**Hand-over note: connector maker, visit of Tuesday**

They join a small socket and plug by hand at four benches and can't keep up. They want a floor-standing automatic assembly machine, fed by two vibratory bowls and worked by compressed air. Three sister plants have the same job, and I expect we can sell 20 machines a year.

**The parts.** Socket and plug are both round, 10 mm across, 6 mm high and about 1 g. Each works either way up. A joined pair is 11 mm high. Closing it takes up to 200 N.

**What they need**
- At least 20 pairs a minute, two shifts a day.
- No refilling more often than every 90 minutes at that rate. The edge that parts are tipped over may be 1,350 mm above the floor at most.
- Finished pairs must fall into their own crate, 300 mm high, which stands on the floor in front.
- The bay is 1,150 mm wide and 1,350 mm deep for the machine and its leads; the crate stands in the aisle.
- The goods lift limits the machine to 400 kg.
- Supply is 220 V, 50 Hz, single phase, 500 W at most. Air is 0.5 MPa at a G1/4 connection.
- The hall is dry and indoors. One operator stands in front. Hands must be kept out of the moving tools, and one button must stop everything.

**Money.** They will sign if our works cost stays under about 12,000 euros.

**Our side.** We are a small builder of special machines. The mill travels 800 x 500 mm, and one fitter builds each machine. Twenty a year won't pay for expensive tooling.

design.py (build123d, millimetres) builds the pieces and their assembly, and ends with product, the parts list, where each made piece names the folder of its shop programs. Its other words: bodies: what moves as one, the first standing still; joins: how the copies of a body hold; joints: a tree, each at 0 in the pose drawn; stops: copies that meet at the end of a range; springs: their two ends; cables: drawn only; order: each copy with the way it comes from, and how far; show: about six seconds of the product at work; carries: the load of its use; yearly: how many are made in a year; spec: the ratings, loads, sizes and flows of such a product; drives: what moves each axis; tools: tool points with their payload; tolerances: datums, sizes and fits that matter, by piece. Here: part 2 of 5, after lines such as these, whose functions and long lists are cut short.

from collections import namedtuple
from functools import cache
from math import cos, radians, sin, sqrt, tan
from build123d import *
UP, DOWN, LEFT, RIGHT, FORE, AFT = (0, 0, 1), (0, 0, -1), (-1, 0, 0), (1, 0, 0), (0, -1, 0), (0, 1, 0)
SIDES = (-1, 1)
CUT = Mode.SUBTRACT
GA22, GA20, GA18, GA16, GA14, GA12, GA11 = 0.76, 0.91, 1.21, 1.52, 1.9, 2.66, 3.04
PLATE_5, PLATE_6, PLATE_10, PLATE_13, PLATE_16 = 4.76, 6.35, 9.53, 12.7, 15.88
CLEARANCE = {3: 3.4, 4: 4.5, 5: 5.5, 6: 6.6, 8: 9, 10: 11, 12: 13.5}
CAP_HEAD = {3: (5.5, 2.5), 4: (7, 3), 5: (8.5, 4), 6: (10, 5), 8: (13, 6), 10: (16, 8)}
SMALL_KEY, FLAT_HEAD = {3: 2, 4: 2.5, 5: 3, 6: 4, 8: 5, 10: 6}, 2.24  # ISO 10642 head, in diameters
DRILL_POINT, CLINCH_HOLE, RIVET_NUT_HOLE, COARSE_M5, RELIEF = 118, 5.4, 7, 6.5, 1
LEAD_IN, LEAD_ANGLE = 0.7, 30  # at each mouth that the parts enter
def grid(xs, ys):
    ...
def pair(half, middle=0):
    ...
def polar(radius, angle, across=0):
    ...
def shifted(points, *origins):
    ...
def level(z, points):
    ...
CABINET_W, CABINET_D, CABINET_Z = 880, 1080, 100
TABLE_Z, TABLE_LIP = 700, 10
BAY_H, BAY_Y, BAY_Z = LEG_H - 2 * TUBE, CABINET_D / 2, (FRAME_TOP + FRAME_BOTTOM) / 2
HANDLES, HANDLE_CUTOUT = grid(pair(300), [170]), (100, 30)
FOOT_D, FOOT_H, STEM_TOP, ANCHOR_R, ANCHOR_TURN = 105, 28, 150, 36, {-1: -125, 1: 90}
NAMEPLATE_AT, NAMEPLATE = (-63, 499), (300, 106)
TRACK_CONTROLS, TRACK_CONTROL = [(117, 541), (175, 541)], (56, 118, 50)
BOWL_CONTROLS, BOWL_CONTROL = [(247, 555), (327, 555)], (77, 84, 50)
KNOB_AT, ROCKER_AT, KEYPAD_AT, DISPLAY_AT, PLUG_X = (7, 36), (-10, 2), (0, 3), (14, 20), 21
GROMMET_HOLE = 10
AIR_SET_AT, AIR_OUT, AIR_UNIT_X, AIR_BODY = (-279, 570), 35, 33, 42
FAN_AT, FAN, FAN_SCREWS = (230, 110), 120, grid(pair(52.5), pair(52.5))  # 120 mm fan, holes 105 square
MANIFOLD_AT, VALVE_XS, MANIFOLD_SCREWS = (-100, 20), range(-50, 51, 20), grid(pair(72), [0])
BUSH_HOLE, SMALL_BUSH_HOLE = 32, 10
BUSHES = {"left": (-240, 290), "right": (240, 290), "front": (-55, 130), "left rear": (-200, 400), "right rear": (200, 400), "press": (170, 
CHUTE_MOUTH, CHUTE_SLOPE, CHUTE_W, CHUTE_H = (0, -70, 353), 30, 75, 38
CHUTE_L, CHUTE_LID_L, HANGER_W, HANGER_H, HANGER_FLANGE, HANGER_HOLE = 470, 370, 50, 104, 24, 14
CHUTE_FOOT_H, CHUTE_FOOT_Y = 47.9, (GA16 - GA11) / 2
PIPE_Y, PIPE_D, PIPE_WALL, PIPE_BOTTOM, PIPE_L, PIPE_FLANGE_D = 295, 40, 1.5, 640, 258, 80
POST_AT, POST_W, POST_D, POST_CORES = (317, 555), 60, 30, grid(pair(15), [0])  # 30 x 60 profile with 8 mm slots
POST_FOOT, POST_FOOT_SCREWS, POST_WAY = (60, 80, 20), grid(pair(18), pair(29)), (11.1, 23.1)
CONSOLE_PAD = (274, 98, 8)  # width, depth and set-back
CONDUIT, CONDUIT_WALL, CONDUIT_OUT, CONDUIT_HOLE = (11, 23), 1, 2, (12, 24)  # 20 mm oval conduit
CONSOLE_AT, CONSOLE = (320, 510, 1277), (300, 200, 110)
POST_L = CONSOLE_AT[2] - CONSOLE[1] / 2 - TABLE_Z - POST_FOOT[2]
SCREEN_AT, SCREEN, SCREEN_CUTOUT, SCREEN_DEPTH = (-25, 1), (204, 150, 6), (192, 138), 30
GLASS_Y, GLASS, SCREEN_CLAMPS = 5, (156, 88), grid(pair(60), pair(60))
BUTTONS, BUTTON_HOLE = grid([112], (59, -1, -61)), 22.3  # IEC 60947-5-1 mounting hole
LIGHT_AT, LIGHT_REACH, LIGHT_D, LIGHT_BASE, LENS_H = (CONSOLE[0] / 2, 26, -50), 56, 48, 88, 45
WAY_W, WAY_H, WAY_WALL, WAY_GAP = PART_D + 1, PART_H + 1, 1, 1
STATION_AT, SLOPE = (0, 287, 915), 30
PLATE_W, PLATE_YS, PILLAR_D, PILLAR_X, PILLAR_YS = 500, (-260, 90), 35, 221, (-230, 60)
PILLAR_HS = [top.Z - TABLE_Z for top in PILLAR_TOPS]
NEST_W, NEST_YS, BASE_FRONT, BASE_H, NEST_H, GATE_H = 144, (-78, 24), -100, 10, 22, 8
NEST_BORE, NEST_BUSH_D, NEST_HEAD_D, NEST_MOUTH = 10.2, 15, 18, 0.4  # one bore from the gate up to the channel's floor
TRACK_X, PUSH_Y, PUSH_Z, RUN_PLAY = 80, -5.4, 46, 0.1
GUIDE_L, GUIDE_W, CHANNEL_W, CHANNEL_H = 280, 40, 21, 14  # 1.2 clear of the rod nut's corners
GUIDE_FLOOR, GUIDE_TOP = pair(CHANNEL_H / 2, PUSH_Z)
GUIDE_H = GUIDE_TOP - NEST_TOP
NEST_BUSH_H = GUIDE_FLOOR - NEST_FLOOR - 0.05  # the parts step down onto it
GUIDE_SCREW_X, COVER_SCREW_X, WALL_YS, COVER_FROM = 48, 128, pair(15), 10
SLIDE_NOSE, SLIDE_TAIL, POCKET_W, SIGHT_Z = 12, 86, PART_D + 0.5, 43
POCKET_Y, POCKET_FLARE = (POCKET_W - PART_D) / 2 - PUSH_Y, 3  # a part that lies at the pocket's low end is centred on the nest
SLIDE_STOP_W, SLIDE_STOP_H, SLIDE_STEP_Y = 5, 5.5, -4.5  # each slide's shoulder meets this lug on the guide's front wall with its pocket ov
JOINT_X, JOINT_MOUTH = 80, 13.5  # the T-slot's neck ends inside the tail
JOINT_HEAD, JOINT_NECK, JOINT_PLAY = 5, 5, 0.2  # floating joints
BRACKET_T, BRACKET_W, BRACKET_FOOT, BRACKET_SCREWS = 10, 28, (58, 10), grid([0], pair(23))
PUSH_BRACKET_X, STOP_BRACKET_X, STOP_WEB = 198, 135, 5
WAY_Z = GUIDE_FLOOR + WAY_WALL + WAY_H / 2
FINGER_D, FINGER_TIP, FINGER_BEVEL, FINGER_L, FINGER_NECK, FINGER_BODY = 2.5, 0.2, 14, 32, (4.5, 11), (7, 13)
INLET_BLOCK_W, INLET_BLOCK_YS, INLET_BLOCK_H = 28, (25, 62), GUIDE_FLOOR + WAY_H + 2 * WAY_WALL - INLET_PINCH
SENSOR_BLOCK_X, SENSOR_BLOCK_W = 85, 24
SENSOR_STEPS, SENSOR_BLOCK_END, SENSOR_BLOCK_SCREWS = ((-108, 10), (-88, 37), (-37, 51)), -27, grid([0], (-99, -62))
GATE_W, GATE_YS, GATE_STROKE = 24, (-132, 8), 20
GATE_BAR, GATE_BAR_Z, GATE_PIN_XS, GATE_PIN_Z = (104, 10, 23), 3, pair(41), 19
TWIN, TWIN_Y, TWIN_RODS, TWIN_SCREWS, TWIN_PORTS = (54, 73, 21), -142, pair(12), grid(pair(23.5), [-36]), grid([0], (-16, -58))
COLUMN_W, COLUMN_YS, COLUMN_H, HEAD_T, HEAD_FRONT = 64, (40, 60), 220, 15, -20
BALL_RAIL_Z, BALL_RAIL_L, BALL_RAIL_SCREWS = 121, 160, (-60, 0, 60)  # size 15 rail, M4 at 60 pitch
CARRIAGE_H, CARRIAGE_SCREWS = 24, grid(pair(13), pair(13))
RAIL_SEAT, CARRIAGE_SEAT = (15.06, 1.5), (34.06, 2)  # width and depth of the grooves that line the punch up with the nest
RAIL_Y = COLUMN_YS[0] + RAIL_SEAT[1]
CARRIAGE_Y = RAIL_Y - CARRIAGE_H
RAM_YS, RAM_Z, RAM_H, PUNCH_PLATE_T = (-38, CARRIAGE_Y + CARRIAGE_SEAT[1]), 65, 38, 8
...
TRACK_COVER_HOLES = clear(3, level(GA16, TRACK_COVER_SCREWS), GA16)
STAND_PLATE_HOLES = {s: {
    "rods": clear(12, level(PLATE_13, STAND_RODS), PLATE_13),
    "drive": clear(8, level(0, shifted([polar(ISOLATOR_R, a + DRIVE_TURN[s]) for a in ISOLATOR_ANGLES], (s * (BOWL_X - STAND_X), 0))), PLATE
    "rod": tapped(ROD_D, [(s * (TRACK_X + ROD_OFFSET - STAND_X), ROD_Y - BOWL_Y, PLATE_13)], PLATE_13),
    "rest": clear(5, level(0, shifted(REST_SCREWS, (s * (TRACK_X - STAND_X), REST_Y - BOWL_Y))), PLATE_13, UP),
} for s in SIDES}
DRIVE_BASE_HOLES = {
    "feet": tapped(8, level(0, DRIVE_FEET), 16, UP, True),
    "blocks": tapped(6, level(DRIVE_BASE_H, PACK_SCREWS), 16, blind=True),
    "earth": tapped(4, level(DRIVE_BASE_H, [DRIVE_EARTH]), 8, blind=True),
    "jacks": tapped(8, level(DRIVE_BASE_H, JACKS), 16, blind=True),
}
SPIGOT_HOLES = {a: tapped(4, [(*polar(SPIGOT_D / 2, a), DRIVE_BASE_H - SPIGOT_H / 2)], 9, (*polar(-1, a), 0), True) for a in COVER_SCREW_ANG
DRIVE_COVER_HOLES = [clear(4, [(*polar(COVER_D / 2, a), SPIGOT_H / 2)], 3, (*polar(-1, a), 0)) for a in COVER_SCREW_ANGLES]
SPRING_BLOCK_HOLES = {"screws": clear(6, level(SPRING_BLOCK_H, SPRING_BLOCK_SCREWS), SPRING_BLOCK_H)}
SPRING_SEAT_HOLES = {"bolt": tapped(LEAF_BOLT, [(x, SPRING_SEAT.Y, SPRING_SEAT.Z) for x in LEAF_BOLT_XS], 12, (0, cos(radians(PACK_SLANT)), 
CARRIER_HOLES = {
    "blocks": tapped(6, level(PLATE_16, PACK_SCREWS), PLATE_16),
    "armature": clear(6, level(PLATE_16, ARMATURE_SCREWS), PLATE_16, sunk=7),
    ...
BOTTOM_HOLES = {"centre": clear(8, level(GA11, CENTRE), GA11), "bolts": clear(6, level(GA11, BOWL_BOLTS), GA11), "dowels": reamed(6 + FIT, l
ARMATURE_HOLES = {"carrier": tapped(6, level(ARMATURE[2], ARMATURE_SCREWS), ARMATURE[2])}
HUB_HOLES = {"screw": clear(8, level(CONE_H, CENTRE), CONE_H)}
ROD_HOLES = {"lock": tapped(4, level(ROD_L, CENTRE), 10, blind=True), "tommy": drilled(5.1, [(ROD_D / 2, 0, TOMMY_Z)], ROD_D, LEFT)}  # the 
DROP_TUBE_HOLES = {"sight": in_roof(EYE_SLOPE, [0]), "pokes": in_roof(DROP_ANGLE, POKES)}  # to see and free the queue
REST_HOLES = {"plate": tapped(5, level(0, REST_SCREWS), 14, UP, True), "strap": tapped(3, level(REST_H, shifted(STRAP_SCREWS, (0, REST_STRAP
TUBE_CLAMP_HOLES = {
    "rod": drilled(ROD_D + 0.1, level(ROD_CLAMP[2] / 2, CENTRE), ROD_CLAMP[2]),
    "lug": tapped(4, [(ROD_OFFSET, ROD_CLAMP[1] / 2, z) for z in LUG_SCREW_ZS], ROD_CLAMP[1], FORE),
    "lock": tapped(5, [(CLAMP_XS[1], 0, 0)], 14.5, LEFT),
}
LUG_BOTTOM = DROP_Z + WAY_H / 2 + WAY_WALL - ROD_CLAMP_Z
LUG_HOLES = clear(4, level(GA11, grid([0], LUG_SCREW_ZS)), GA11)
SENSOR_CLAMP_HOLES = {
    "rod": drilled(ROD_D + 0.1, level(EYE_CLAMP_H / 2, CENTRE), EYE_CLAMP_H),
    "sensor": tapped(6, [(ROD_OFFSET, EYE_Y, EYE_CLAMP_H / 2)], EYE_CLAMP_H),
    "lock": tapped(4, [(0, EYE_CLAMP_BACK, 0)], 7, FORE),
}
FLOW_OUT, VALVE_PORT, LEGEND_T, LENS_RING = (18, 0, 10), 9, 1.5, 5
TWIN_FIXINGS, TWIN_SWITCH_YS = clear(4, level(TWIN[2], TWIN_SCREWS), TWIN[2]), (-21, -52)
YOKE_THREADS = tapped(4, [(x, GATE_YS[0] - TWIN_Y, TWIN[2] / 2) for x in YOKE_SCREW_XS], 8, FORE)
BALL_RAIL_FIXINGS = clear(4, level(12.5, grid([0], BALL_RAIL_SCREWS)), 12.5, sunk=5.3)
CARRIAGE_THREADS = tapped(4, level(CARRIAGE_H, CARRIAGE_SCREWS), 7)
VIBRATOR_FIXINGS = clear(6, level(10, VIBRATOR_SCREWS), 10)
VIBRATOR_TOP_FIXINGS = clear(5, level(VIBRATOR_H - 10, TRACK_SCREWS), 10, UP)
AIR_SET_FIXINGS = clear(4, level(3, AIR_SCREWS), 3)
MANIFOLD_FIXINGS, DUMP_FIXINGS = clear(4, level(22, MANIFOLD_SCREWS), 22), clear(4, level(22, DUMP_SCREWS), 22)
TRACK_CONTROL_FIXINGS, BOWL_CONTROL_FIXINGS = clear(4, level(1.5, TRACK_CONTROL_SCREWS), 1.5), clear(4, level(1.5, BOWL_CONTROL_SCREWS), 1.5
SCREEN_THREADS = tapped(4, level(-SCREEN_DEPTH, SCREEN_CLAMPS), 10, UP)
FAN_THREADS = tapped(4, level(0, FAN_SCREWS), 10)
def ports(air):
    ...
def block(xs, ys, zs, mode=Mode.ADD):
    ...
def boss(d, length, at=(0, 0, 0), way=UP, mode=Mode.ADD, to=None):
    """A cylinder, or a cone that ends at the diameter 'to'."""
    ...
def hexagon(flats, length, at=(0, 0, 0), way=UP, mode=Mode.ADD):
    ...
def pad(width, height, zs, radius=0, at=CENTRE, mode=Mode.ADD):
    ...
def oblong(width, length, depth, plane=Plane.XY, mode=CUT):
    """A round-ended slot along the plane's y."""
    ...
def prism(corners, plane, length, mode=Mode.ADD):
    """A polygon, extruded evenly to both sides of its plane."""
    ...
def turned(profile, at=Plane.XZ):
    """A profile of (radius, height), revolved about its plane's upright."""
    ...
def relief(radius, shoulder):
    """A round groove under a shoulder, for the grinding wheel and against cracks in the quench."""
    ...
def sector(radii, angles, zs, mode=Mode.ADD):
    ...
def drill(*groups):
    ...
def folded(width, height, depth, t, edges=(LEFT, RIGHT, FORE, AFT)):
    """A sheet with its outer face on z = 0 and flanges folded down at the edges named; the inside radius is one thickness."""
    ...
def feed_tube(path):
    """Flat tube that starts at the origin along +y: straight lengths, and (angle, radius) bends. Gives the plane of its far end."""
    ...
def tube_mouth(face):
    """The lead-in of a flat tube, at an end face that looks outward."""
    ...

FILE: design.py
@cache
def make_table():
    with BuildPart() as piece:
        pad(CABINET_W + 2 * TABLE_LIP, CABINET_D + 2 * TABLE_LIP, (-PLATE_16, 0), 3, [(0, BAY_Y)])
        with BuildSketch():  # ways for tubes, cables and the finished parts
            with Locations(*BUSHES.values()):
                Circle(BUSH_HOLE / 2)
            with Locations(POST_AT):
                Circle(POST_WAY[1] / 2 + 2)
            with Locations((0, PIPE_Y)):
                Circle(PIPE_D / 2 + 1)
        extrude(amount=-PLATE_16, mode=CUT)
        drill(*TABLE_HOLES.values())
    return piece.part


@cache
def make_nameplate():
    with BuildPart() as piece:
        pad(*NAMEPLATE, (0, GA20), 3)
        drill(NAMEPLATE_HOLES)
    return piece.part


@cache
def make_chute():
    with BuildPart() as piece:
        folded(CHUTE_W, CHUTE_L, CHUTE_H, GA18, (LEFT, RIGHT))
        mouth = -CHUTE_L / 2  # cut back so that it stands upright
        prism([(mouth, -7), (mouth, -CHUTE_H), (mouth + CHUTE_H * tan(radians(CHUTE_SLOPE)), -CHUTE_H)], Plane.YZ, CHUTE_W, CUT)
    return piece.part


@cache
def make_chute_lid():
    with BuildPart() as piece:
        block(pair(CHUTE_W / 2), (0, CHUTE_LID_L), (0, GA18))
    return piece.part


@cache
def make_chute_foot():  # stands on the window's sill and shuts the gap under the chute
    with BuildPart() as piece:
        block(pair(CHUTE_W / 2 - 2 * GA18), (-CHUTE_FOOT_H, 0), (-GA11, 0))
    return piece.part


@cache
def make_chute_hanger():
    with BuildPart() as piece:
        folded(HANGER_W, HANGER_H, HANGER_FLANGE, GA16, (AFT,))
        drill(HANGER_HOLES)
    return piece.part


@cache
def make_drop_pipe():
    with BuildPart() as piece:
        boss(PIPE_D, PIPE_L + PIPE_D)
        boss(PIPE_D - 2 * PIPE_WALL, PIPE_L + PIPE_D, mode=CUT)
        split(bisect_by=Plane(Pos(0, 0, PIPE_L) * Rot(SLOPE, 0, 0)), keep=Keep.BOTTOM)
    return piece.part


@cache
def make_pipe_flange():
    with BuildPart() as piece:
        boss(PIPE_FLANGE_D, GA11)
        boss(PIPE_D + 2 * WELD_GAP, GA11, mode=CUT)
        drill(PIPE_FLANGE_HOLES)
    return piece.part


# ---------------------------------------------------------------- post and console


@cache
def make_post():
    with BuildPart() as piece:
        with BuildSketch():
            RectangleRounded(POST_W, POST_D, 2)
            for x, _ in POST_CORES:
                with Locations(*[Pos(x, 0) * Rot(0, 0, a) for a in (0, 180, 90 if x < 0 else -90)]):
                    Polygon((4, 16), (-4, 16), (-4, 13), (-8, 13), (-8, 10.5), (-3.5, 6), (3.5, 6), (8, 10.5), (8, 13), (4, 13), align=None, mode=CUT)
            with Locations(*POST_CORES):
                Circle(pilot(POST_HOLES["foot"])[0] / 2, mode=CUT)
            Polygon((5, 13), (-5, 13), (-5, 9.5), (-9, 5), (-9, -5), (-5, -9.5), (-5, -13), (5, -13), (5, -9.5), (9, -5), (9, 5), (5, 9.5), align=None, mode=CUT)  # cable way
        extrude(amount=POST_L)
        drill(*POST_HOLES.values())
    return piece.part


@cache
def make_post_foot():
    with BuildPart() as piece:
        pad(*POST_FOOT[:2], (0, POST_FOOT[2]), 3)
        drill(*POST_FOOT_HOLES.values())
        oblong(*POST_WAY, POST_FOOT[2])
    return piece.part


@cache
def make_console():
    with BuildPart() as piece:
        folded(*CONSOLE, GA16)
        pad(*SCREEN_CUTOUT, (-GA16, 0), 1, [SCREEN_AT], CUT)
        drill(drilled(BUTTON_HOLE, level(0, BUTTONS), GA16), drilled(BUTTON_HOLE, [LIGHT_AT], GA16, LEFT))
        post = Vector(POST_AT[0] - CONSOLE_AT[0], -CONSOLE[1] / 2, CONSOLE_AT[1] - POST_AT[1])
        drill(clear(8, [post + core for core in POST_CORES], GA16, AFT))
        oblong(*CONDUIT_HOLE, GA16, Plane(origin=post, x_dir=RIGHT, z_dir=AFT))
    return piece.part


@cache
def make_console_back():
    with BuildPart() as piece:
        pad(*CONSOLE[:2], (0, GA16), 2)
        drill(CONSOLE_BACK_HOLES)
    return piece.part


@cache
def make_console_pad():  # spreads the post's load over the console's bottom
    with BuildPart() as piece:
        pad(*CONSOLE_PAD[:2], (0, PLATE_5), 3, [(0, CONSOLE_PAD[2])])
        drill(*CONSOLE_PAD_HOLES.values())
        oblong(*CONDUIT_HOLE, PLATE_5)
    return piece.part


# ---------------------------------------------------------------- station


def pillar(row):
    with BuildPart() as piece:
        boss(PILLAR_D, PILLAR_HS[row] + PILLAR_D)
        split(bisect_by=Plane(Pos(0, 0, PILLAR_HS[row]) * Rot(SLOPE, 0, 0)), keep=Keep.BOTTOM)
        drill(*PILLAR_HOLES[row].values())
    return piece.part


@cache
def make_front_pillar():
    return pillar(0)


@cache
def make_rear_pillar():
    return pillar(1)


@cache
def make_station_plate():
    with BuildPart() as piece:
        block(pair(PLATE_W / 2), PLATE_YS, (-PLATE_16, 0))
        fillet(piece.edges().filter_by(Axis.Z), 3)
        drill(*STATION_PLATE_HOLES.values())
    return piece.part


@cache
def make_nest_base():
    with BuildPart() as piece:
        block(pair(NEST_W / 2), (BASE_FRONT, NEST_YS[1]), (0, BASE_H))
        drill(*NEST_BASE_HOLES.values())
    return piece.part


@cache
def make_nest_block():
    with BuildPart() as piece:
        block(pair(NEST_W / 2), NEST_YS, (0, NEST_H))
        block(pair(GATE_W / 2), NEST_YS, (0, GATE_H), CUT)
        drill(*NEST_HOLES.values())
    return piece.part


@cache
def make_nest_bush():  # its head lies under the guide's rear wall; changed with the parts
    with BuildPart() as piece:
        bore, body, head, neck = NEST_BORE / 2, NEST_BUSH_D / 2 - 0.01, NEST_HEAD_D / 2, NEST_H - GATE_H
        turned([(bore, 0), (body - 0.5, 0), (body, 0.5), (body, neck), (head, neck), (head, NEST_BUSH_H), (bore + NEST_MOUTH, NEST_BUSH_H), (bore, NEST_BUSH_H - NEST_MOUTH / tan(radians(LEAD_ANGLE)))])
        relief(body, neck)
        drill(*NEST_BUSH_HOLES.values())
    return piece.part


@cache
def make_pusher_guide():
    with BuildPart() as piece:
        pad(GUIDE_L, GUIDE_W, (0, GUIDE_H))
        with BuildSketch(Plane.XY.offset(GUIDE_H)):
            Rectangle(GUIDE_L, CHANNEL_W)
            with Locations((0, -CHANNEL_W / 2)):  # the slides' stop is left standing
                SlotOverall(2 * SLIDE_STOP_H, SLIDE_STOP_W, rotation=90, mode=CUT)
            with Locations(*both(SLIDE_STOP_W, -CHANNEL_W / 2)):  # reliefs keep its faces flat up to the wall
                Circle(SLIDE_STOP_W / 2)
        extrude(amount=-CHANNEL_H, mode=CUT)
        for x in pair(TRACK_X):  # seats of the inlet tubes
            block(pair(WAY_W / 2 + WAY_WALL + RUN_PLAY, x), (CHANNEL_W / 2, GUIDE_W / 2), (GUIDE_H - CHANNEL_H, GUIDE_H), CUT)
        drill(*GUIDE_HOLES.values())
    return piece.part


@cache
def make_guide_cover():
    with BuildPart() as piece:
        block((COVER_FROM, GUIDE_L / 2), pair(GUIDE_W / 2), (0, GA11))
        drill(*GUIDE_COVER_HOLES.values())
    return piece.part


@cache
def make_pusher_slide():
    with BuildPart() as piece:
        flank, half = (CHANNEL_W - RUN_PLAY) / 2, POCKET_W / 2
        with BuildSketch():
            with Locations(((SLIDE_TAIL - SLIDE_NOSE) / 2, 0)):
                RectangleRounded(SLIDE_TAIL + SLIDE_NOSE, 2 * flank, 1)
            with Locations((0, CHANNEL_W / 2 + POCKET_Y)):  # pocket for one part, with a flared mouth
                SlotCenterToCenter(CHANNEL_W, POCKET_W, rotation=90, mode=CUT)
            Polygon((-half, flank - POCKET_FLARE), (half, flank - POCKET_FLARE), (half + LEAD_IN, flank), (-half - LEAD_IN, flank), align=None, mode=CUT)
            with Locations((SLIDE_STOP_W / 2, SLIDE_STEP_Y)):  # shoulder for the stop
                RectangleRounded(2 * SLIDE_NOSE, CHANNEL_W, 2.5, align=Align.MAX, mode=CUT)
            with Locations((JOINT_X - JOINT_NECK - (JOINT_HEAD + JOINT_PLAY) / 2, 0)):  # T-slot
                SlotCenterToCenter(10, JOINT_HEAD + JOINT_PLAY, rotation=90, mode=CUT)
                Rectangle(2 * JOINT_NECK, 7, align=(Align.MIN, Align.CENTER), mode=CUT)
            with Locations((JOINT_X - 1, 0)):
                RectangleRounded(CHANNEL_W, JOINT_MOUTH, 2.5, align=(Align.MIN, Align.CENTER), mode=CUT)
        extrude(amount=(CHANNEL_H - RUN_PLAY) / 2, both=True)
        drill(*SLIDE_HOLES.values())
    return piece.part


def bracket(holes):
    with BuildPart() as piece:
        with BuildSketch(Plane.YZ) as outline:
            Rectangle(*BRACKET_FOOT, align=(Align.CENTER, Align.MIN))
            Rectangle(BRACKET_W, holes["nose"].at[0][2] + BRACKET_W / 2, align=(Align.CENTER, Align.MIN))
            fillet([corner for corner in outline.vertices() if abs(corner.X) < BRACKET_W / 2 + 1], 3.5)
        extrude(amount=BRACKET_T / 2, both=True)
        drill(*holes.values())
    return piece.part


@cache
def make_pusher_bracket():
    return bracket(PUSHER_BRACKET_HOLES)


@cache
def make_escapement_bracket():
    with BuildPart() as piece:
        add(bracket(ESCAPEMENT_BRACKET_HOLES))
        block((-BRACKET_T / 2, BRACKET_T / 2 - STOP_WEB), pair(BRACKET_W / 2), pair(BRACKET_W / 2, WAY_Z), CUT)  # leaves thread for the nose nut
    return piece.part


@cache
def make_escapement_finger():  # a chisel that enters the nip between two parts, bevel upstream
    with BuildPart() as piece:
        body, shoulder = FINGER_BODY[0] / 2, FINGER_L - FINGER_BODY[1]
        neck, point = FINGER_NECK[0] / 2, FINGER_NECK[1]
        turned([(0, 0), (FINGER_D / 2, 0), (FINGER_D / 2, point), (neck, point + 2), (neck, shoulder), (body, shoulder + 1), (body, FINGER_L), (0, FINGER_L)])
        edge = FINGER_TIP - FINGER_D / 2
        prism([(edge, 0), (edge + FINGER_D, 0), (edge + FINGER_D, FINGER_D / tan(radians(FINGER_BEVEL)))], Plane.YZ, 2 * FINGER_D, CUT)
        drill(*FINGER_HOLES.values())
    return piece.part


@cache
def make_inlet_block():
    with BuildPart() as piece:
        block(pair(INLET_BLOCK_W / 2), INLET_BLOCK_YS, (0, INLET_BLOCK_H))
        block(pair(WAY_W / 2 + WAY_WALL + RUN_PLAY), INLET_BLOCK_YS, (GUIDE_FLOOR, INLET_BLOCK_H), CUT)
        drill(*INLET_BLOCK_HOLES.values())
    return piece.part


@cache
def make_inlet_strap():
    with BuildPart() as piece:
        pad(INLET_BLOCK_W + 2, 16, (0, GA11), 2)
        drill(*STRAP_HOLES.values())
    return piece.part


@cache
def make_inlet_tube():
    with BuildPart() as piece:
        tube_mouth(feed_tube(INLET_PATH))
        drill(*INLET_TUBE_HOLES.values())
    return piece.part


@cache
def make_sensor_block():
    with BuildPart() as piece:
        for y, height in SENSOR_STEPS:
            block(pair(SENSOR_BLOCK_W / 2), (y, SENSOR_BLOCK_END), (0, height))
        drill(*SENSOR_BLOCK_HOLES.values())
    return piece.part


@cache
def make_gate_blade():
    with BuildPart() as piece:
        block(pair((GATE_W - RUN_PLAY) / 2), GATE_YS, (0, GATE_H - RUN_PLAY))
        chamfer(piece.edges().filter_by(Axis.Z), 1)
        drill(*GATE_BLADE_HOLES.values())
    return piece.part


@cache
def make_gate_bar():
    with BuildPart() as piece:
        pad(*GATE_BAR[:2], (0, GATE_BAR[2]))
        pad(GATE_W, GATE_BAR[1], (0, BAR_NOTCH), mode=CUT)
        drill(*GATE_BAR_HOLES.values())
    return piece.part


@cache
def make_press_column():
    with BuildPart() as piece:
        block(pair(COLUMN_W / 2), COLUMN_YS, (0, COLUMN_H))
        block(pair(RAIL_SEAT[0] / 2), (COLUMN_YS[0], RAIL_Y), (0, COLUMN_H), CUT)
        drill(*COLUMN_HOLES.values())
    return piece.part


@cache
def make_head_plate():
    with BuildPart() as piece:
        block(pair(COLUMN_W / 2), (HEAD_FRONT, COLUMN_YS[1]), (0, HEAD_T))
        drill(*HEAD_PLATE_HOLES.values())
    return piece.part


@cache
def make_ram():
    with BuildPart() as piece:
        block(pair(COLUMN_W / 2), RAM_YS, (0, RAM_H))
        block(pair(CARRIAGE_SEAT[0] / 2), (CARRIAGE_Y, RAM_YS[1]), (0, RAM_H), CUT)
        for width, top, depth in ((RAM_NECK, RAM_H, JOINT_NECK), (RAM_TEE, RAM_H - JOINT_NECK, JOINT_HEAD + JOINT_PLAY)):  # T-slot
            with BuildSketch(Plane.XY.offset(top)):
                with Locations((0, RAM_YS[1] / 2)):
                    SlotCenterToCenter(RAM_YS[1], width, rotation=90)
            extrude(amount=-depth, mode=CUT)
        drill(*RAM_HOLES.values())
    return piece.part


@cache
def make_punch_plate():
    with BuildPart() as piece:
        block(pair(COLUMN_W / 2), (RAM_YS[0], CARRIAGE_Y), (0, PUNCH_PLATE_T))
        drill(*PUNCH_PLATE_HOLES.values())
    return piece.part


@cache
def make_punch():
    with BuildPart() as piece:
        shank, head, neck = PUNCH_D / 2 - 0.01, PUNCH_HEAD[0] / 2, PUNCH_L - PUNCH_HEAD[1]
        turned([(0, 0), (shank - 0.5, 0), (shank, 0.5), (shank, neck), (head, neck), (head, PUNCH_L), (0, PUNCH_L)])
        relief(shank, neck)
    return piece.part


# ---------------------------------------------------------------- tracks


@cache
def make_riser():
    with BuildPart() as piece:
        boss(RISER_D, RISER_H)
        chamfer(piece.edges().filter_by(GeomType.CIRCLE), 0.5)
        drill(*RISER_HOLES.values())
    return piece.part


@cache
def make_riser_plate():
    with BuildPart() as piece:
        pad(*RISER_PLATE, (0, PLATE_13), 3)
        drill(*RISER_PLATE_HOLES.values())
    return piece.part


@cache
def make_track():
    with BuildPart() as piece:
        pad(TRACK_W, TRACK_L, (0, TRACK_FLOOR + WAY_H))
        pad(WAY_W, TRACK_L, (TRACK_FLOOR, TRACK_FLOOR + WAY_H), mode=CUT)
        half, (wider, length) = WAY_W / 2, TRACK_FLARE
        prism([(-half, -length), (half, -length), (half + wider, 0), (-half - wider, 0)], Plane(origin=(0, TRACK_L / 2, TRACK_FLOOR + WAY_H / 2)), WAY_H, CUT)
        drill(*TRACK_HOLES.values())
    return piece.part


@cache
def make_track_cover():
    with BuildPart() as piece:
        with BuildSketch():
            RectangleRounded(TRACK_W, TRACK_L, 1)
            with Locations(*grid([0], pair(TRACK_L / 4 - 4))):  # to see and free the queue
                SlotOverall(110, 4, rotation=90, mode=CUT)
        extrude(amount=GA16)
        drill(TRACK_COVER_HOLES)
    return piece.part


@cache
def make_drop_tube():
    with BuildPart() as piece:
        feed_tube(DROP_PATH)
        tube_mouth(Plane.XZ)
        drill(*DROP_TUBE_HOLES.values())
    return piece.part

@cache
def make_tube_lug():
    with BuildPart() as piece:
        block(pair(LUG[0] / 2), (LUG_BOTTOM, LUG_BOTTOM + LUG[1]), (0, GA11))
        drill(LUG_HOLES)
    return piece.part


@cache
def make_tube_rest():  # reaches over the stand's nut
    with BuildPart() as piece:
        with BuildSketch(Plane.YZ) as outline:
            Polygon((-REST_D / 2, 0), (REST_D / 2, 0), (REST_D / 2, REST_H), (-REST_REACH, REST_H), (-REST_REACH, REST_H - REST_ARM), (-REST_D / 2, REST_H - REST_ARM), align=None)
            fillet(outline.vertices().group_by(Axis.Y)[1].sort_by(Axis.X)[-1], 10)
        extrude(amount=INLET_BLOCK_W / 2, both=True)
        block(pair(WAY_W / 2 + WAY_WALL + RUN_PLAY), (-REST_REACH, REST_D / 2), (REST_FLOOR, REST_H), CUT)
        drill(*REST_HOLES.values())
    return piece.part


@cache
def make_tube_strap():
    with BuildPart() as piece:
        pad(INLET_BLOCK_W + 2, 16, (0, GA11), 2)
        drill(STRAP_HOLES["screws"])
    return piece.part


@cache
def make_sensor_rod():
    with BuildPart() as piece:
        boss(ROD_D, ROD_L)
        chamfer(piece.edges().filter_by(GeomType.CIRCLE), 0.5)
        drill(*ROD_HOLES.values())
    return piece.part


@cache
def make_tube_clamp():
    with BuildPart() as piece:
        block(CLAMP_XS, pair(ROD_CLAMP[1] / 2), pair(ROD_CLAMP[2] / 2))
        drill(*TUBE_CLAMP_HOLES.values())
    return piece.part


@cache
def make_sensor_clamp():
    with BuildPart() as piece:
        block(CLAMP_XS, (EYE_Y - 8, EYE_CLAMP_BACK), pair(EYE_CLAMP_H / 2))
        fillet(piece.edges().filter_by(Axis.Z), 3)
        drill(*SENSOR_CLAMP_HOLES.values())
    return piece.part


# ---------------------------------------------------------------- bowl drives


def stand_plate(side):
    with BuildPart() as piece:
        pad(*STAND, (0, PLATE_13), 4)
        drill(*STAND_PLATE_HOLES[side].values())
    return piece.part


@cache
def make_left_stand_plate():
    return stand_plate(-1)


@cache
def make_right_stand_plate():
    return stand_plate(1)


@cache
def make_isolator_seat():
    with BuildPart() as piece:
        boss(SEAT_D, GA11)
        boss(CLEARANCE[8], GA11, mode=CUT)
    return piece.part


def drive_base_casting():
    with BuildPart() as piece:
        lean = 2 * tan(radians(DRAFT))
        boss(DRIVE_D, DISC_H, (0, 0, BOSS_H + DISC_H), DOWN, to=DRIVE_D - lean * DISC_H)
        for at in level(BOSS_H, DRIVE_FEET):
            boss(BOSS_D, BOSS_H, at, DOWN, to=BOSS_D - lean * BOSS_H)
        fillet(piece.edges().filter_by(GeomType.CIRCLE).filter_by_position(Axis.Z, BOSS_H - 0.1, BOSS_H + 0.1), 3)
    return piece.part


@cache
def make_drive_base():
    with BuildPart() as piece:
        add(drive_base_casting())
        boss(SPIGOT_D, SPIGOT_H, (0, 0, BOSS_H + DISC_H))  # centres the cover
        chamfer(piece.edges().sort_by(Axis.Z)[-1], SPIGOT_LEAD)
        drill(*DRIVE_BASE_HOLES.values(), *SPIGOT_HOLES.values())
    return piece.part


@cache
def make_spring_block():
    with BuildPart() as piece:
        lean = tan(radians(PACK_SLANT))
        toe = SPRING_SEAT.Y - SPRING_SEAT.Z * lean
        prism([(toe, 0), (SPRING_BLOCK_BACK, 0), (SPRING_BLOCK_BACK, SPRING_BLOCK_H), (toe + SPRING_BLOCK_H * lean, SPRING_BLOCK_H)], Plane.YZ, SPRING_BLOCK_W)
        drill(*SPRING_BLOCK_HOLES.values(), *SPRING_SEAT_HOLES.values())
    return piece.part


@cache
def make_leaf_spring():
    with BuildPart() as piece:
        pad(LEAF_W, LEAF_L, (0, GA12), 2)
        drill(drilled(LEAF_BOLT_HOLE, level(GA12, grid(LEAF_BOLT_XS, pair(LEAF_HOLE))), GA12))
    return piece.part


def spring_plate(thickness):
    with BuildPart() as piece:
        pad(LEAF_W, LEAF_GRIP, (0, thickness), 2)
        drill(drilled(LEAF_BOLT_HOLE, level(thickness, grid(LEAF_BOLT_XS, [0])), thickness))
    return piece.part


@cache
def make_leaf_spacer():
    return spring_plate(GA22)


@cache
def make_leaf_clamp():
    return spring_plate(PLATE_5)


@cache
def make_bowl_carrier():
    with BuildPart() as piece:
        boss(CARRIER_D, PLATE_16)
        drill(*CARRIER_HOLES.values())
    return piece.part


@cache
def make_armature():
    with BuildPart() as piece:
        pad(*ARMATURE[:2], (0, ARMATURE[2]))
        drill(*ARMATURE_HOLES.values())
    return piece.part


@cache
def make_drive_cover():
    with BuildPart() as piece:
        sector((COVER_D / 2 - GA18, COVER_D / 2), (COVER_SEAM + SEAM, COVER_SEAM + 360 - SEAM), (0, COVER_H))
        angle, height, width, length = COVER_SLOT
        with BuildSketch(Plane(origin=(*polar(COVER_D / 2, angle), height), x_dir=UP, z_dir=(*polar(1, angle), 0))):
            SlotOverall(length, width)
        extrude(amount=3, both=True, mode=CUT)
        angle, height = COVER_LEAD
        drill(drilled(GROMMET_HOLE, [(*polar(COVER_D / 2 + 1, angle), height)], 4, (*polar(-1, angle), 0)), *DRIVE_COVER_HOLES)
    return piece.part


# ---------------------------------------------------------------- bowls


@cache
def make_bowl_bottom():
    with BuildPart() as piece:
        boss(2 * (BOWL_R - GA16 - WELD_GAP), GA11)
        drill(*BOTTOM_HOLES.values())
    return piece.part


@cache
def make_left_bowl_wall():
    with BuildPart() as piece:
        wall = (BOWL_R - GA16, BOWL_R)
        sector(wall, (BOWL_SEAM + SEAM, BOWL_SEAM + 360 - SEAM), (0, BOWL_H))
        sector(wall, BOWL_LIP[:2], (BOWL_H, BOWL_LIP[2]))
        sector(pair(3, BOWL_R), RETURN_WINDOW[:2], RETURN_WINDOW[2:], CUT)  # rejected parts come back from the pan
    return piece.part


@cache
def make_right_bowl_wall():
    return mirror(make_left_bowl_wall(), Plane.YZ)


@cache
def make_left_spiral():  # its foot is ground flat, so that it rises out of the bowl's bottom with no step
    with BuildPart() as piece:
        with BuildLine() as path:
            Helix(SPIRAL_PITCH, SPIRAL_RISE, SPIRAL_R, (0, 0, SPIRAL_Z), lefthand=True)
        with BuildSketch(Plane(origin=path.line @ 0, x_dir=RIGHT, z_dir=path.line % 0)):
            Rectangle(SPIRAL_W, SPIRAL_T, rotation=-SPIRAL_BANK)
        sweep(path=path.line, is_frenet=True)
        split(bisect_by=Plane.XY)
    return piece.part


@cache
def make_right_spiral():
    return mirror(make_left_spiral(), Plane.XZ)


@cache
def make_pan_wall():
    with BuildPart() as piece:
        wall = (PAN_R - GA16, PAN_R)
        sector(wall, pair(180 - SEAM), (PAN_DEEP[0], PAN_SHALLOW[1]))
        sector(pair(3, PAN_R), pair(PAN_STEP), (PAN_DEEP[1], PAN_SHALLOW[1]), CUT)
        sector(pair(3, PAN_R), (PAN_STEP, 360 - PAN_STEP), (PAN_DEEP[0], PAN_SHALLOW[0]), CUT)
        angle, height, d = PAN_HOLE
        drill(*[drilled(d, [(*polar(PAN_R + 1, a), height)], 4, (*polar(-1, a), 0)) for a in pair(angle)])
    return piece.part


def pan_floor(arc):
    with BuildPart() as piece:
        sector((BOWL_R + WELD_GAP, PAN_R - GA16 - WELD_GAP), pair(arc / 2), (0, GA16))
    return piece.part


@cache
def make_upper_pan_floor():
    return pan_floor(2 * (181 - PAN_STEP))


@cache
def make_rear_pan_floor():
    return pan_floor(PAN_STEP - 1 - PAN_GAP[1])


@cache
def make_front_pan_floor():
    return pan_floor(PAN_STEP + PAN_GAP[0])


@cache
def make_pan_step():
    with BuildPart() as piece:
        block((0, PAN_W), (0, PAN_SHALLOW[0] - PAN_DEEP[0]), pair(GA16 / 2))
    return piece.part


@cache
def make_pan_rib():
    with BuildPart() as piece:
        block((0, PAN_W), (0, RIB_H), pair(GA16 / 2))
    return piece.part


@cache
def make_outlet_plate():
    with BuildPart() as piece:
        with BuildSketch():
            with Locations(OUTLET_AT):
                Circle(FENCE_R + 2)
            with Locations(OUTLET_INNER[:2]):
                Circle(OUTLET_INNER[2], mode=CUT)
            with Locations(*shifted([polar(FENCE_R - GA16 - SCALLOP_LEDGE - SCALLOP_R, SCALLOP_ANGLE)], OUTLET_AT)):
                Circle(SCALLOP_R, mode=CUT)
            Polygon((0, OUTLET_AT[1]), (PAN_R, OUTLET_AT[1]), (PAN_R, PAN_R), (-PAN_R, PAN_R), polar(PAN_R, SPIRAL_END), polar(BOWL_R / 2, SPIRAL_END), align=None, mode=Mode.INTERSECT)
        extrude(amount=GA16)
    return piece.part


def fence(arc):
    with BuildPart() as piece:
        sector((FENCE_R - GA16, FENCE_R), pair(arc / 2 - SEAM), (0, FENCE_H))
    return piece.part


@cache
def make_outlet_fence():
    return fence(FENCE_ARC)


@cache
def make_entry_fence():
    return fence(ENTRY_ARC)


@cache
def make_outlet_kerb():  # leads the parts out from the spiral's radius to the outlet's
    with BuildPart() as piece:
        sector((OUTLET_INNER[2], OUTLET_INNER[2] + GA16), pair(KERB_ARC / 2), (0, KERB_H))
    return piece.part


@cache
def make_outlet_rail():
    with BuildPart() as piece:
        outer = OUTLET_INNER[2] - WELD_GAP
        sector((outer - GA16, outer), pair((RAIL_ANGLES[1] - RAIL_ANGLES[0]) / 2), (0, GA16 + KERB_H))
    return piece.part


@cache
def make_return_deflector():  # turns the parts in the pan in through the wall's window
    with BuildPart() as piece:
        block((0, DEFLECTOR_L), (0, DEFLECTOR_H), pair(GA16 / 2))
    return piece.part


@cache
def make_wiper():  # sweeps off parts that stand on edge or ride on others
    with BuildPart() as piece:
        boss(2 * (FENCE_R - GA16 - WELD_GAP), GA16)
        split(bisect_by=Plane.YZ.offset(FENCE_R - GA16 - WIPER_W), keep=Keep.TOP)
    return piece.part


@cache
def make_balance_weight():
    with BuildPart() as piece:
        sector((BOWL_R + 2, PAN_R - 14), pair(30), (0, PLATE_6))
    return piece.part


@cache
def make_bowl_cone():  # sheds the parts toward the spiral
    with BuildPart() as piece:
        bore = CLEARANCE[8] / 2
        out = Vector(CONE_H, CONE_FLAT - CONE_R).normalized() * GA18
        turned([(bore, 0), (bore, -GA18), (CONE_FLAT + out.X / 2, -GA18), (CONE_R + out.X, CONE_H + out.Y), (CONE_R, CONE_H), (CONE_FLAT, 0)])
    return piece.part


@cache
def make_bowl_hub():
    with BuildPart() as piece:
        boss(HUB_D, CONE_H)
        chamfer(piece.edges().filter_by(GeomType.CIRCLE), 0.5)
        drill(*HUB_HOLES.values())
    return piece.part


# ---------------------------------------------------------------- standard parts


@cache
def make_pin(d, length):
    with BuildPart() as piece:
        boss(d, length)
        chamfer(piece.edges().filter_by(GeomType.CIRCLE), min(0.6, d / 10))
    return piece.part


@cache
def make_threaded_rod(d, length):
    with BuildPart() as piece:
        boss(d, length, way=DOWN)
        chamfer(piece.edges().sort_by(Axis.Z)[0], min(0.6, 0.12 * d))
    return piece.part


@cache
def make_cap_screw(d, length):
    with BuildPart() as piece:
        head, key = CAP_HEAD[d]
        add(make_threaded_rod(d, length))
        boss(head, d)
        chamfer(piece.edges().sort_by(Axis.Z)[-1], d / 12)
        hexagon(key, 0.55 * d, (0, 0, d), DOWN, CUT)
    return piece.part


@cache
def make_button_screw(d, length):
    with BuildPart() as piece:
        add(make_threaded_rod(d, length))
        with BuildSketch(Plane.XZ):
            with BuildLine():
                Polyline((0.42 * d, 0.55 * d), (0, 0.55 * d), (0, 0), (0.95 * d, 0), (0.95 * d, 0.1 * d))
                RadiusArc((0.42 * d, 0.55 * d), (0.95 * d, 0.1 * d), d)
            make_face()
        revolve(axis=Axis.Z)
        hexagon(SMALL_KEY[d], 0.33 * d, (0, 0, 0.55 * d), DOWN, CUT)
    return piece.part


@cache
def make_flat_screw(d, length):
    with BuildPart() as piece:
        add(make_threaded_rod(d, length))
        boss(FLAT_HEAD * d, (FLAT_HEAD - 1) * d / 2, way=DOWN, to=d)
        hexagon(SMALL_KEY[d], 0.4 * d, way=DOWN, mode=CUT)
    return piece.part


@cache
def make_hex_bolt(d, length, flats, head):
    with BuildPart() as piece:
        add(make_threaded_rod(d, length))
        hexagon(flats, head)
    return piece.part


@cache
def make_set_screw(d, length):
    with BuildPart() as piece:
        add(make_threaded_rod(d, length))
        hexagon(d / 2, d / 2, way=DOWN, mode=CUT)
    return piece.part


@cache
def make_thumb_screw(d, length):
    with BuildPart() as piece:
        add(make_threaded_rod(d, length))
        turned([(0, 0), (4, 0), (4, 5), (9, 6), (9, 9), (8, 10), (0, 10)])
    return piece.part


@cache
def make_nut(d, flats, height):
    with BuildPart() as piece:
        corner, edge = flats * 0.58, min(flats / 16, height / 4)
        turned([(d / 2, 0), (flats / 2 - 0.1, 0), (corner, edge), (corner, height - edge), (flats / 2 - 0.1, height), (d / 2, height)])
        hexagon(flats, height, mode=Mode.INTERSECT)
    return piece.part


@cache
def make_clinch_nut():
    with BuildPart() as piece:
        boss(7.9, 2)
        boss(CLINCH_HOLE, 0.9, way=DOWN)
        boss(4, 3, (0, 0, -1), mode=CUT)
    return piece.part


@cache
def make_washer(bore, d, thickness):  # also for toothed washers and shim packs
    with BuildPart() as piece:
        boss(d, thickness)
        boss(bore, thickness, mode=CUT)
    return piece.part


@cache
def make_rest_shim():  # its leaves slide in from behind, past the slackened screws; the pack is drawn as one
    with BuildPart() as piece:
        with BuildSketch():
            Rectangle(INLET_BLOCK_W, REST_D)
            with Locations(*shifted(REST_SCREWS, (0, -REST_D / 2))):
                SlotCenterToCenter(REST_D, COARSE_M5, rotation=90, mode=CUT)
        extrude(amount=REST_SHIM)
    return piece.part


@cache
def make_rivet_nut():  # drawn without the bulge that setting raises
    with BuildPart() as piece:
        r = RIVET_NUT_HOLE / 2
        turned([(2.5, -12), (r, -12), (r, -0.5), (r + 0.5, 0), (2.8, 0), (2.8, -5), (2.5, -5)])
    return piece.part


@cache
def make_grommet(hole, sheet):
    with BuildPart() as piece:
        bore, neck, lip = hole / 2 - 1.5, hole / 2, hole / 2 + 2
        turned([(bore, 2), (bore, -sheet - 2), (neck, -sheet - 2), (neck + 0.8, -sheet), (neck, -sheet), (neck, 0), (lip, 0), (lip - 1, 2)])
    return piece.part


@cache
def make_cable_bush(hole):
    with BuildPart() as piece:
        r = hole / 2
        barb = -PLATE_16 - 0.2
        turned([(r - 1.5, barb - 3), (r - 0.6, barb - 3), (r + 0.6, barb), (r - 0.1, barb), (r - 0.1, 0), (r + 1.5, 0), (r + 1, 1.5), (r - 1.5, 1.5)])
        for slit in ((2, hole + 2), (hole + 2, 2)):
            pad(*slit, (barb - 3, -3), mode=CUT)
    return piece.part


@cache
def make_table_seal():  # each tube or cable is pushed through a thin spot of its own; drawn unpierced
    with BuildPart() as piece:
        boss(BUSH_HOLE + 2, 1.5, to=BUSH_HOLE)
    return piece.part


@cache
def make_foot_pad():
    with BuildPart() as piece:
        turned([(0, 0), (FOOT_D / 2, 0), (FOOT_D / 2, 10), (18, FOOT_H), (0, FOOT_H)])
        fillet(piece.edges().filter_by(GeomType.CIRCLE).filter_by_position(Axis.Z, 9, FOOT_H + 1), 6)
        drill(clear(10, [(ANCHOR_R, 0, FOOT_H)], FOOT_H, sunk=FOOT_H - 8))  # for a floor anchor
    return piece.part


@cache
def make_foot_stem():
    with BuildPart() as piece:
        boss(16, STEM_TOP - FOOT_H)
        boss(26, 8, to=18)
        hexagon(21, 12, (0, 0, 12))
    return piece.part


@cache
def make_handle():
    with BuildPart() as piece:
        width, height = HANDLE_CUTOUT
        pad(width + 10, height + 10, (0, 2), 5)
        pad(width - 0.2, height - 0.2, (-16, 0), 2)
        prism([(-height / 2 - 0.5, -GA18), (-height / 2 + 0.5, -6), (height / 2 - 0.5, -6), (height / 2 + 0.5, -GA18)], Plane.YZ, 20)
        pad(width - 3, height - 3, (-14.5, 2), 2, mode=CUT)
    return piece.part


@cache
def make_isolator():
    with BuildPart() as piece:
        boss(ISOLATOR_D, ISOLATOR_H)
        boss(8, 12, (0, 0, ISOLATOR_H))
        boss(8, 12, mode=CUT)
    return piece.part


# ---------------------------------------------------------------- bought drives and guides


@cache
def make_cylinder(air):
    with BuildPart() as piece:
        boss(air.barrel, air.length)
        for z in (0, air.length - air.cap):
            boss(air.cap_d, air.cap, (0, 0, z))
        chamfer(piece.edges().sort_by(Axis.Z)[-1], 1)
        block((air.cap_d / 2 - 1, air.cap_d), pair(air.cap_d), (0, air.length), CUT)
        boss(air.nose, air.nose_l, way=DOWN)
        boss(air.bore, air.length - 2 * air.cap, (0, 0, air.cap), mode=CUT)
        (hexagon if air.flats else boss)((air.flats or air.rod) + 0.1, air.nose_l + air.cap, (0, 0, air.cap), DOWN, CUT)
        for at in ports(air):
            boss(air.port, 4.5, at, LEFT, CUT)
    return piece.part


@cache
def make_piston_rod(air):
    with BuildPart() as piece:
        piston = air.length - 2 * air.cap - air.stroke
        boss(air.bore - 0.1, piston, (0, 0, air.length - air.cap), DOWN)
        boss(air.rod, air.out + air.length - air.cap, (0, 0, -air.out))
        if air.flats:
            hexagon(air.flats, air.out - air.thread + air.length - air.cap, (0, 0, air.length - air.cap), DOWN)
        chamfer(piece.edges().sort_by(Axis.Z)[0], 0.5)
    return piece.part


@cache
def make_reed_switch(air):
    with BuildPart() as piece:
        boss(air.barrel + 1.2, 5, (0, 0, -2.5))
        block((air.barrel / 2 - 1, air.barrel / 2 + 6), pair(3.5), pair(air.bore / 2))
        boss(air.barrel, air.bore, (0, 0, -air.bore / 2), mode=CUT)
    return piece.part


@cache
def make_flow_valve(port, tube):
    with BuildPart() as piece:
        boss(port, 3.5, way=DOWN)
        hexagon(port + 3, 4)
        boss(port + 4, 12, (0, 0, 4))
        boss(tube + 4, FLOW_OUT[0], (0, 0, FLOW_OUT[2]), RIGHT)
        turned([(0, 16), (3.5, 16), (3.5, 18), (1.5, 18), (1.5, 22), (3.5, 22), (3.5, 26), (0, 26)])
        boss(tube, 6, FLOW_OUT, LEFT, CUT)
    return piece.part


@cache
def make_floating_joint(thread, flats, length):
    with BuildPart() as piece:
        boss(flats, JOINT_HEAD)
        boss(thread, JOINT_NECK + 0.5, (0, 0, JOINT_HEAD))
        hexagon(flats, length - JOINT_HEAD - JOINT_NECK - 0.5, (0, 0, length), DOWN)
        boss(thread, length - 13, (0, 0, length), DOWN, CUT)
    return piece.part


@cache
def make_twin_cylinder():
    with BuildPart() as piece:
        width, length, height = TWIN
        block(pair(width / 2), (-length, 0), (0, height))
        chamfer(piece.edges().filter_by(Axis.Y), 0.8)
        for x in TWIN_RODS:
            boss(16, GATE_STROKE + 12, (x, -28, height / 2), FORE, CUT)
            boss(8.1, 28, (x, 0, height / 2), FORE, CUT)
            boss(17, 2, (x, -length, height / 2), AFT, CUT)
        block((-width / 2, 2 - width / 2), (-length, -41), pair(2, height / 2), CUT)
        block((-width / 2, 2 - width / 2), (-31, 0), pair(2, height / 2), CUT)
        for y in TWIN_SWITCH_YS:
            block((-4 - width / 2, 2 - width / 2), pair(9, y), pair(2, height / 2))
        drill(TWIN_FIXINGS, drilled(5, level(height, TWIN_PORTS), 4.5))
    return piece.part


@cache
def make_twin_rods():
    with BuildPart() as piece:
        width, _, height = TWIN
        block(pair(width / 2 - 0.5), (2, GATE_YS[0] - TWIN_Y), (1, height - 1))
        for x in TWIN_RODS:
            boss(8, 30 + GATE_STROKE, (x, 2, height / 2), FORE)
            boss(15.9, 12, (x, -28 - GATE_STROKE, height / 2), FORE)
        drill(YOKE_THREADS)
    return piece.part


@cache
def make_grease_nipple():
    with BuildPart() as piece:
        boss(5, 5, way=DOWN)
        hexagon(7, 3)
        turned([(0, 3), (2, 3), (2, 5), (3, 6.5), (2, 9), (0, 9)])
    return piece.part


@cache
def make_ball_rail():
    with BuildPart() as piece:
        pad(15, BALL_RAIL_L, (0, 12.5))
        for s in SIDES:
            block((s * 6, s * 7.5), pair(BALL_RAIL_L / 2), (6, 9), CUT)
        drill(BALL_RAIL_FIXINGS)
    return piece.part


@cache
def make_carriage():
    with BuildPart() as piece:
        pad(34, 40, (4.5, CARRIAGE_H))
        pad(33, 57, (4.5, CARRIAGE_H - 1))
        pad(15.1, 57, (4.5, 12.55), mode=CUT)
        for s in SIDES:
            block((s * 6.05, s * 8), pair(28.5), (6.05, 8.95))
        drill(CARRIAGE_THREADS)
    return piece.part


@cache
def make_magnet():
    with BuildPart() as piece:
        pad(120, 40, (0, MAGNET_FOOT), 5)
        pad(*ARMATURE[:2], (MAGNET_FOOT, MAGNET_H))
        pad(13, ARMATURE[1], (24, MAGNET_H), at=both(19, 0), mode=CUT)
        pad(50, 64, (26, MAGNET_H - 4), 10)
        drill(clear(8, level(MAGNET_FOOT, JACKS), MAGNET_FOOT))
    return piece.part


@cache
def make_vibrator_base():  # foot, counterweight, coil and two slanted leaves
    with BuildPart() as piece:
        pad(*RISER_PLATE, (0, 10), 4)
        pad(40, 112, (10, 36), 2)
        pad(36, 44, (36, 74), 5, [(0, 22)])
        rise = VIBRATOR_H - 20.1
        lean = rise * tan(radians(12))
        for y in (-62, 54):
            prism([(y, 10), (y + 3, 10), (y + 3 + lean, 10 + rise), (y + lean, 10 + rise)], Plane.YZ, 22)
        drill(VIBRATOR_FIXINGS)
    return piece.part


@cache
def make_vibrator_top():  # top member with its armature
    with BuildPart() as piece:
        pad(TRACK_W, 220, (VIBRATOR_H - 10, VIBRATOR_H), 2)
        block(pair(TRACK_W / 2), (-14, -0.6), (44, VIBRATOR_H - 10))
        drill(VIBRATOR_TOP_FIXINGS)
    return piece.part


@cache
def make_fibre_head(length):
    with BuildPart() as piece:
        boss(4, length, way=DOWN)
        pad(8, 8, (0, 7), 1.5)
    return piece.part


@cache
def make_queue_sensor():
    with BuildPart() as piece:
        boss(6, 36, way=DOWN)
        boss(2.5, EYE_SLEEVE, (0, 0, -36), DOWN)
        hexagon(10, 3)
        boss(5, 10, (0, 0, 3))
    return piece.part


# ---------------------------------------------------------------- air set, on the front panel: y up, z outward


@cache
def make_air_set_body():
    with BuildPart() as piece:
        for x in pair(AIR_UNIT_X):
            pad(AIR_BODY, 54, pair(AIR_BODY / 2 - 1, AIR_OUT), 3, [(x, -7)])
        block(pair(12), (-28, 16), (3, AIR_OUT + 17))
        pad(18, 98, (0, 3), 6, [(0, -2)])
        hexagon(19, 27, (-AIR_UNIT_X - AIR_BODY / 2, 0, AIR_OUT), LEFT)
        hexagon(17, 12, (AIR_UNIT_X + AIR_BODY / 2, 0, AIR_OUT), RIGHT)
        drill(AIR_SET_FIXINGS)
    return piece.part


@cache
def make_air_set_face():
    with BuildPart() as piece:
        pad(36, 40, (0, 1.5), 2)
    return piece.part


@cache
def make_air_bowl():
    with BuildPart() as piece:
        boss(40, 98, way=DOWN)
        fillet(piece.edges().sort_by(Axis.Z)[0], 10)
        for a in range(0, 360, 90):  # sight windows of the guard
            sector((18.5, 21), pair(20, a), (-28, -6), CUT)
            sector((18.5, 21), pair(7, a + 45), (-82, -36), CUT)
    return piece.part


@cache
def make_drain_cock():
    with BuildPart() as piece:
        turned([(0, 0), (0, -18), (5, -18), (6, -9), (10, -7), (10, 0)])
    return piece.part


@cache
def make_regulator_knob():
    with BuildPart() as piece:
        turned([(0, 0), (24, 0), (24, 12), (17, 16), (17, 22), (19, 22), (17.5, 60), (14, 64), (0, 64)])
        for a in range(0, 360, 30):
            boss(5, 40, (*polar(19.5, a), 26), mode=CUT)
    return piece.part


@cache
def make_gauge():
    with BuildPart() as piece:
        boss(24, 6)
        boss(20, 1, (0, 0, 5), mode=CUT)
    return piece.part


@cache
def make_oil_dome():
    with BuildPart() as piece:
        turned([(0, 0), (11, 0), (11, 6), (8, 7), (8, 21), (6, 24), (0, 24)])
    return piece.part


@cache
def make_slide_valve():
    with BuildPart() as piece:
        turned([(0, 0), (17, 0), (19, 2), (19, 10), (17.5, 12), (17.5, 42), (19, 44), (19, 52), (17, 54), (0, 54)])
    return piece.part


@cache
def make_inlet_nipple():  # G1/4
    with BuildPart() as piece:
        hexagon(17, 7)
    return piece.part


@cache
def make_air_elbow():
    with BuildPart() as piece:
        boss(14, 21, way=LEFT)
        Sphere(8)
        boss(16, 20, way=DOWN)
        boss(18, 3, (0, 0, -20), DOWN)
        boss(8, 14, (0, 0, -23), mode=CUT)
    return piece.part


@cache
def make_valve_manifold():
    with BuildPart() as piece:
        pad(160, 56, (0, 22), 2)
        for x in VALVE_XS:
            pad(18, 66, (22, 49), 1, [(x, 0)])
            pad(18, 36, (24, 54), 3, [(x, -51)])
            for y in pair(VALVE_PORT):
                boss(10, 12, (x, y, 49))
        for y in pair(18):  # silencers
            boss(12, 20, (-80, y, 11), LEFT, to=8)
        drill(MANIFOLD_FIXINGS)
    return piece.part


@cache
def make_dump_valve():
    with BuildPart() as piece:
        pad(40, 50, (0, 22), 2)
        pad(40, 26, (22, 62), 3)
        boss(16, 24, (-8, 0, 62))  # pressure switch
        boss(7, 8, (11, 0, 62))  # throttle of the slow fill
        drill(DUMP_FIXINGS)
    return piece.part


# ---------------------------------------------------------------- electrics


@cache
def make_track_controller():
    with BuildPart() as piece:
        width, height, depth = TRACK_CONTROL
        pad(width, height, (0, depth), 2)
        pad(width, height + 24, (0, 1.5), 2)
        for x in range(-20, 21, 8):
            block(pair(1.5, x), pair(1, height / 2), (10, 26), CUT)
        boss(5, 2, (13, ROCKER_AT[1], depth))
        drill(TRACK_CONTROL_FIXINGS)
    return piece.part


@cache
def make_controller_knob():
    with BuildPart() as piece:
        turned([(0, 0), (12, 0), (12, 3), (9.5, 4), (8.5, 15), (0, 15)])
        for a in range(0, 360, 45):
            boss(3, 11, (*polar(9.8, a), 5), mode=CUT)
    return piece.part


@cache
def make_rocker_frame():
    with BuildPart() as piece:
        pad(25, 31, (0, 2), 1.5)
    return piece.part


@cache
def make_rocker():
    with BuildPart() as piece:
        prism([(-11, 0), (11, 0), (11, 6), (0, 3), (-11, 2)], Plane.YZ, 18)
    return piece.part


@cache
def make_bowl_controller():
    with BuildPart() as piece:
        width, height, depth = BOWL_CONTROL
        pad(width, height, (0, depth), 4)
        fillet(piece.edges().group_by(Axis.Z)[-1], 2)
        pad(width, height + 28, (0, 1.5), 3)
        drill(BOWL_CONTROL_FIXINGS)
    return piece.part


@cache
def make_keypad():
    with BuildPart() as piece:
        pad(64, 56, (0, 1), 3)
        pad(9, 8, (1, 1.8), 2, grid([20], (-4, -18)) + grid([-22], (-18, -4, 10)) + [(-2, -18)])
    return piece.part


@cache
def make_display():
    with BuildPart() as piece:
        pad(30, 12, (0, 1), 1)
    return piece.part


@cache
def make_output_plug():
    with BuildPart() as piece:
        turned([(0, 0), (10, 0), (10, 12), (8.5, 13), (8, 34), (5, 50), (0, 50)])
    return piece.part


@cache
def make_screen():
    with BuildPart() as piece:
        pad(*SCREEN[:2], (0, SCREEN[2]), 4)
        chamfer(piece.edges().group_by(Axis.Z)[-1], 1.5)
        pad(*GLASS, (SCREEN[2] - 2, SCREEN[2]), at=[(0, GLASS_Y)], mode=CUT)
        pad(SCREEN_CUTOUT[0] - 1, SCREEN_CUTOUT[1] - 1, (-SCREEN_DEPTH, 0), 2)
        drill(SCREEN_THREADS)
    return piece.part


@cache
def make_screen_glass():
    with BuildPart() as piece:
        pad(*GLASS, (0, 1))
    return piece.part


@cache
def make_screen_clamp():
    with BuildPart() as piece:
        block(pair(7), (-6, 15), (0, 3))
        block(pair(7), (11, 15), (GA16 - SCREEN_DEPTH, 0))
        boss(CLEARANCE[4], 3, mode=CUT)
    return piece.part


def operator(head):
    with BuildPart() as piece:
        turned(head)
        boss(22, 16, way=DOWN)
        pad(15, 15, (-46, -16), 2)
    return piece.part


@cache
def make_start_button():
    return operator([(0, 0), (14.5, 0), (14.5, 9), (12, 10), (12, 12), (0, 13)])


@cache
def make_stop_button():
    return operator([(0, 0), (14.5, 0), (14.5, 10), (10, 11), (10, 18), (19, 19), (19, 26), (15, 30), (0, 32)])


@cache
def make_selector_switch():
    with BuildPart() as piece:
        add(operator([(0, 0), (14.5, 0), (14.5, 9), (12, 11), (0, 11)]))
        with Locations(Pos(0, 0, 17) * Rot(0, 0, 40)):
            Box(6, 25, 12)
    return piece.part


@cache
def make_main_switch():
    with BuildPart() as piece:
        add(operator([(0, 0), (32, 0), (32, 4), (20, 6), (20, 14), (0, 14)]))
        pad(10, 46, (14, 30), 3)
    return piece.part


@cache
def make_legend_holder():
    with BuildPart() as piece:
        pad(30, 48, (0, LEGEND_T), 4, [(0, 9)])
        pad(25, 12, (LEGEND_T - 0.5, LEGEND_T), at=[(0, 24)], mode=CUT)
        boss(BUTTON_HOLE, LEGEND_T, mode=CUT)
    return piece.part


@cache
def make_light_base():
    with BuildPart() as piece:
        boss(22, 10, way=LEFT)
        boss(42, 5, way=RIGHT)
        boss(26, LIGHT_REACH - 10, way=RIGHT, to=20)
        boss(36, 26, (LIGHT_REACH, -13, 0), AFT)
        turned([(0, 10), (10, 10), (10, 34), (LIGHT_D / 2 - 2, 36), (LIGHT_D / 2, 40), (LIGHT_D / 2, LIGHT_BASE), (0, LIGHT_BASE)], Plane.XZ.shift_origin((LIGHT_REACH, 0, 0)))
        boss(14, 3, (LIGHT_REACH, -13, 0), AFT, CUT)
        hexagon(8, 3, (LIGHT_REACH, -13, 0), AFT)
        boss(10, 30, (-10, 0, 0), RIGHT, CUT)
    return piece.part

@cache
def make_lens():
    with BuildPart() as piece:
        boss(LIGHT_D, LENS_H - LENS_RING)
        boss(LIGHT_D - 4, LENS_H - LENS_RING - 2, mode=CUT)
    return piece.part


@cache
def make_lens_ring():
    with BuildPart() as piece:
        boss(LIGHT_D + 1, LENS_RING)
        chamfer(piece.edges().filter_by(GeomType.CIRCLE), 0.5)
    return piece.part


@cache
def make_fan():
    with BuildPart() as piece:
        pad(FAN, FAN, (-38, 0), 6)
        boss(FAN - 5, 38, way=DOWN, mode=CUT)
        boss(50, 34, (0, 0, -38))
        for width, height in ((FAN - 2, 6), (6, FAN - 2)):
            pad(width, height, (-38, -35))
        with Locations(*[Rot(0, 0, a) * Pos(37, 0, -18) * Rot(35, 0, 0) for a in range(0, 360, 72)]):
            Box(34, 30, 1.5)
        drill(FAN_THREADS)
    return piece.part


@cache
def make_gland():
    with BuildPart() as piece:
        boss(16, 8, way=DOWN)
        hexagon(19, 3.5)
        turned([(0, 3.5), (7.6, 3.5), (7.6, 5.5), (10.6, 5.5), (10.6, 19), (7.6, 25), (0, 25)])
        boss(9, 33, (0, 0, -8), mode=CUT)
    return piece.part
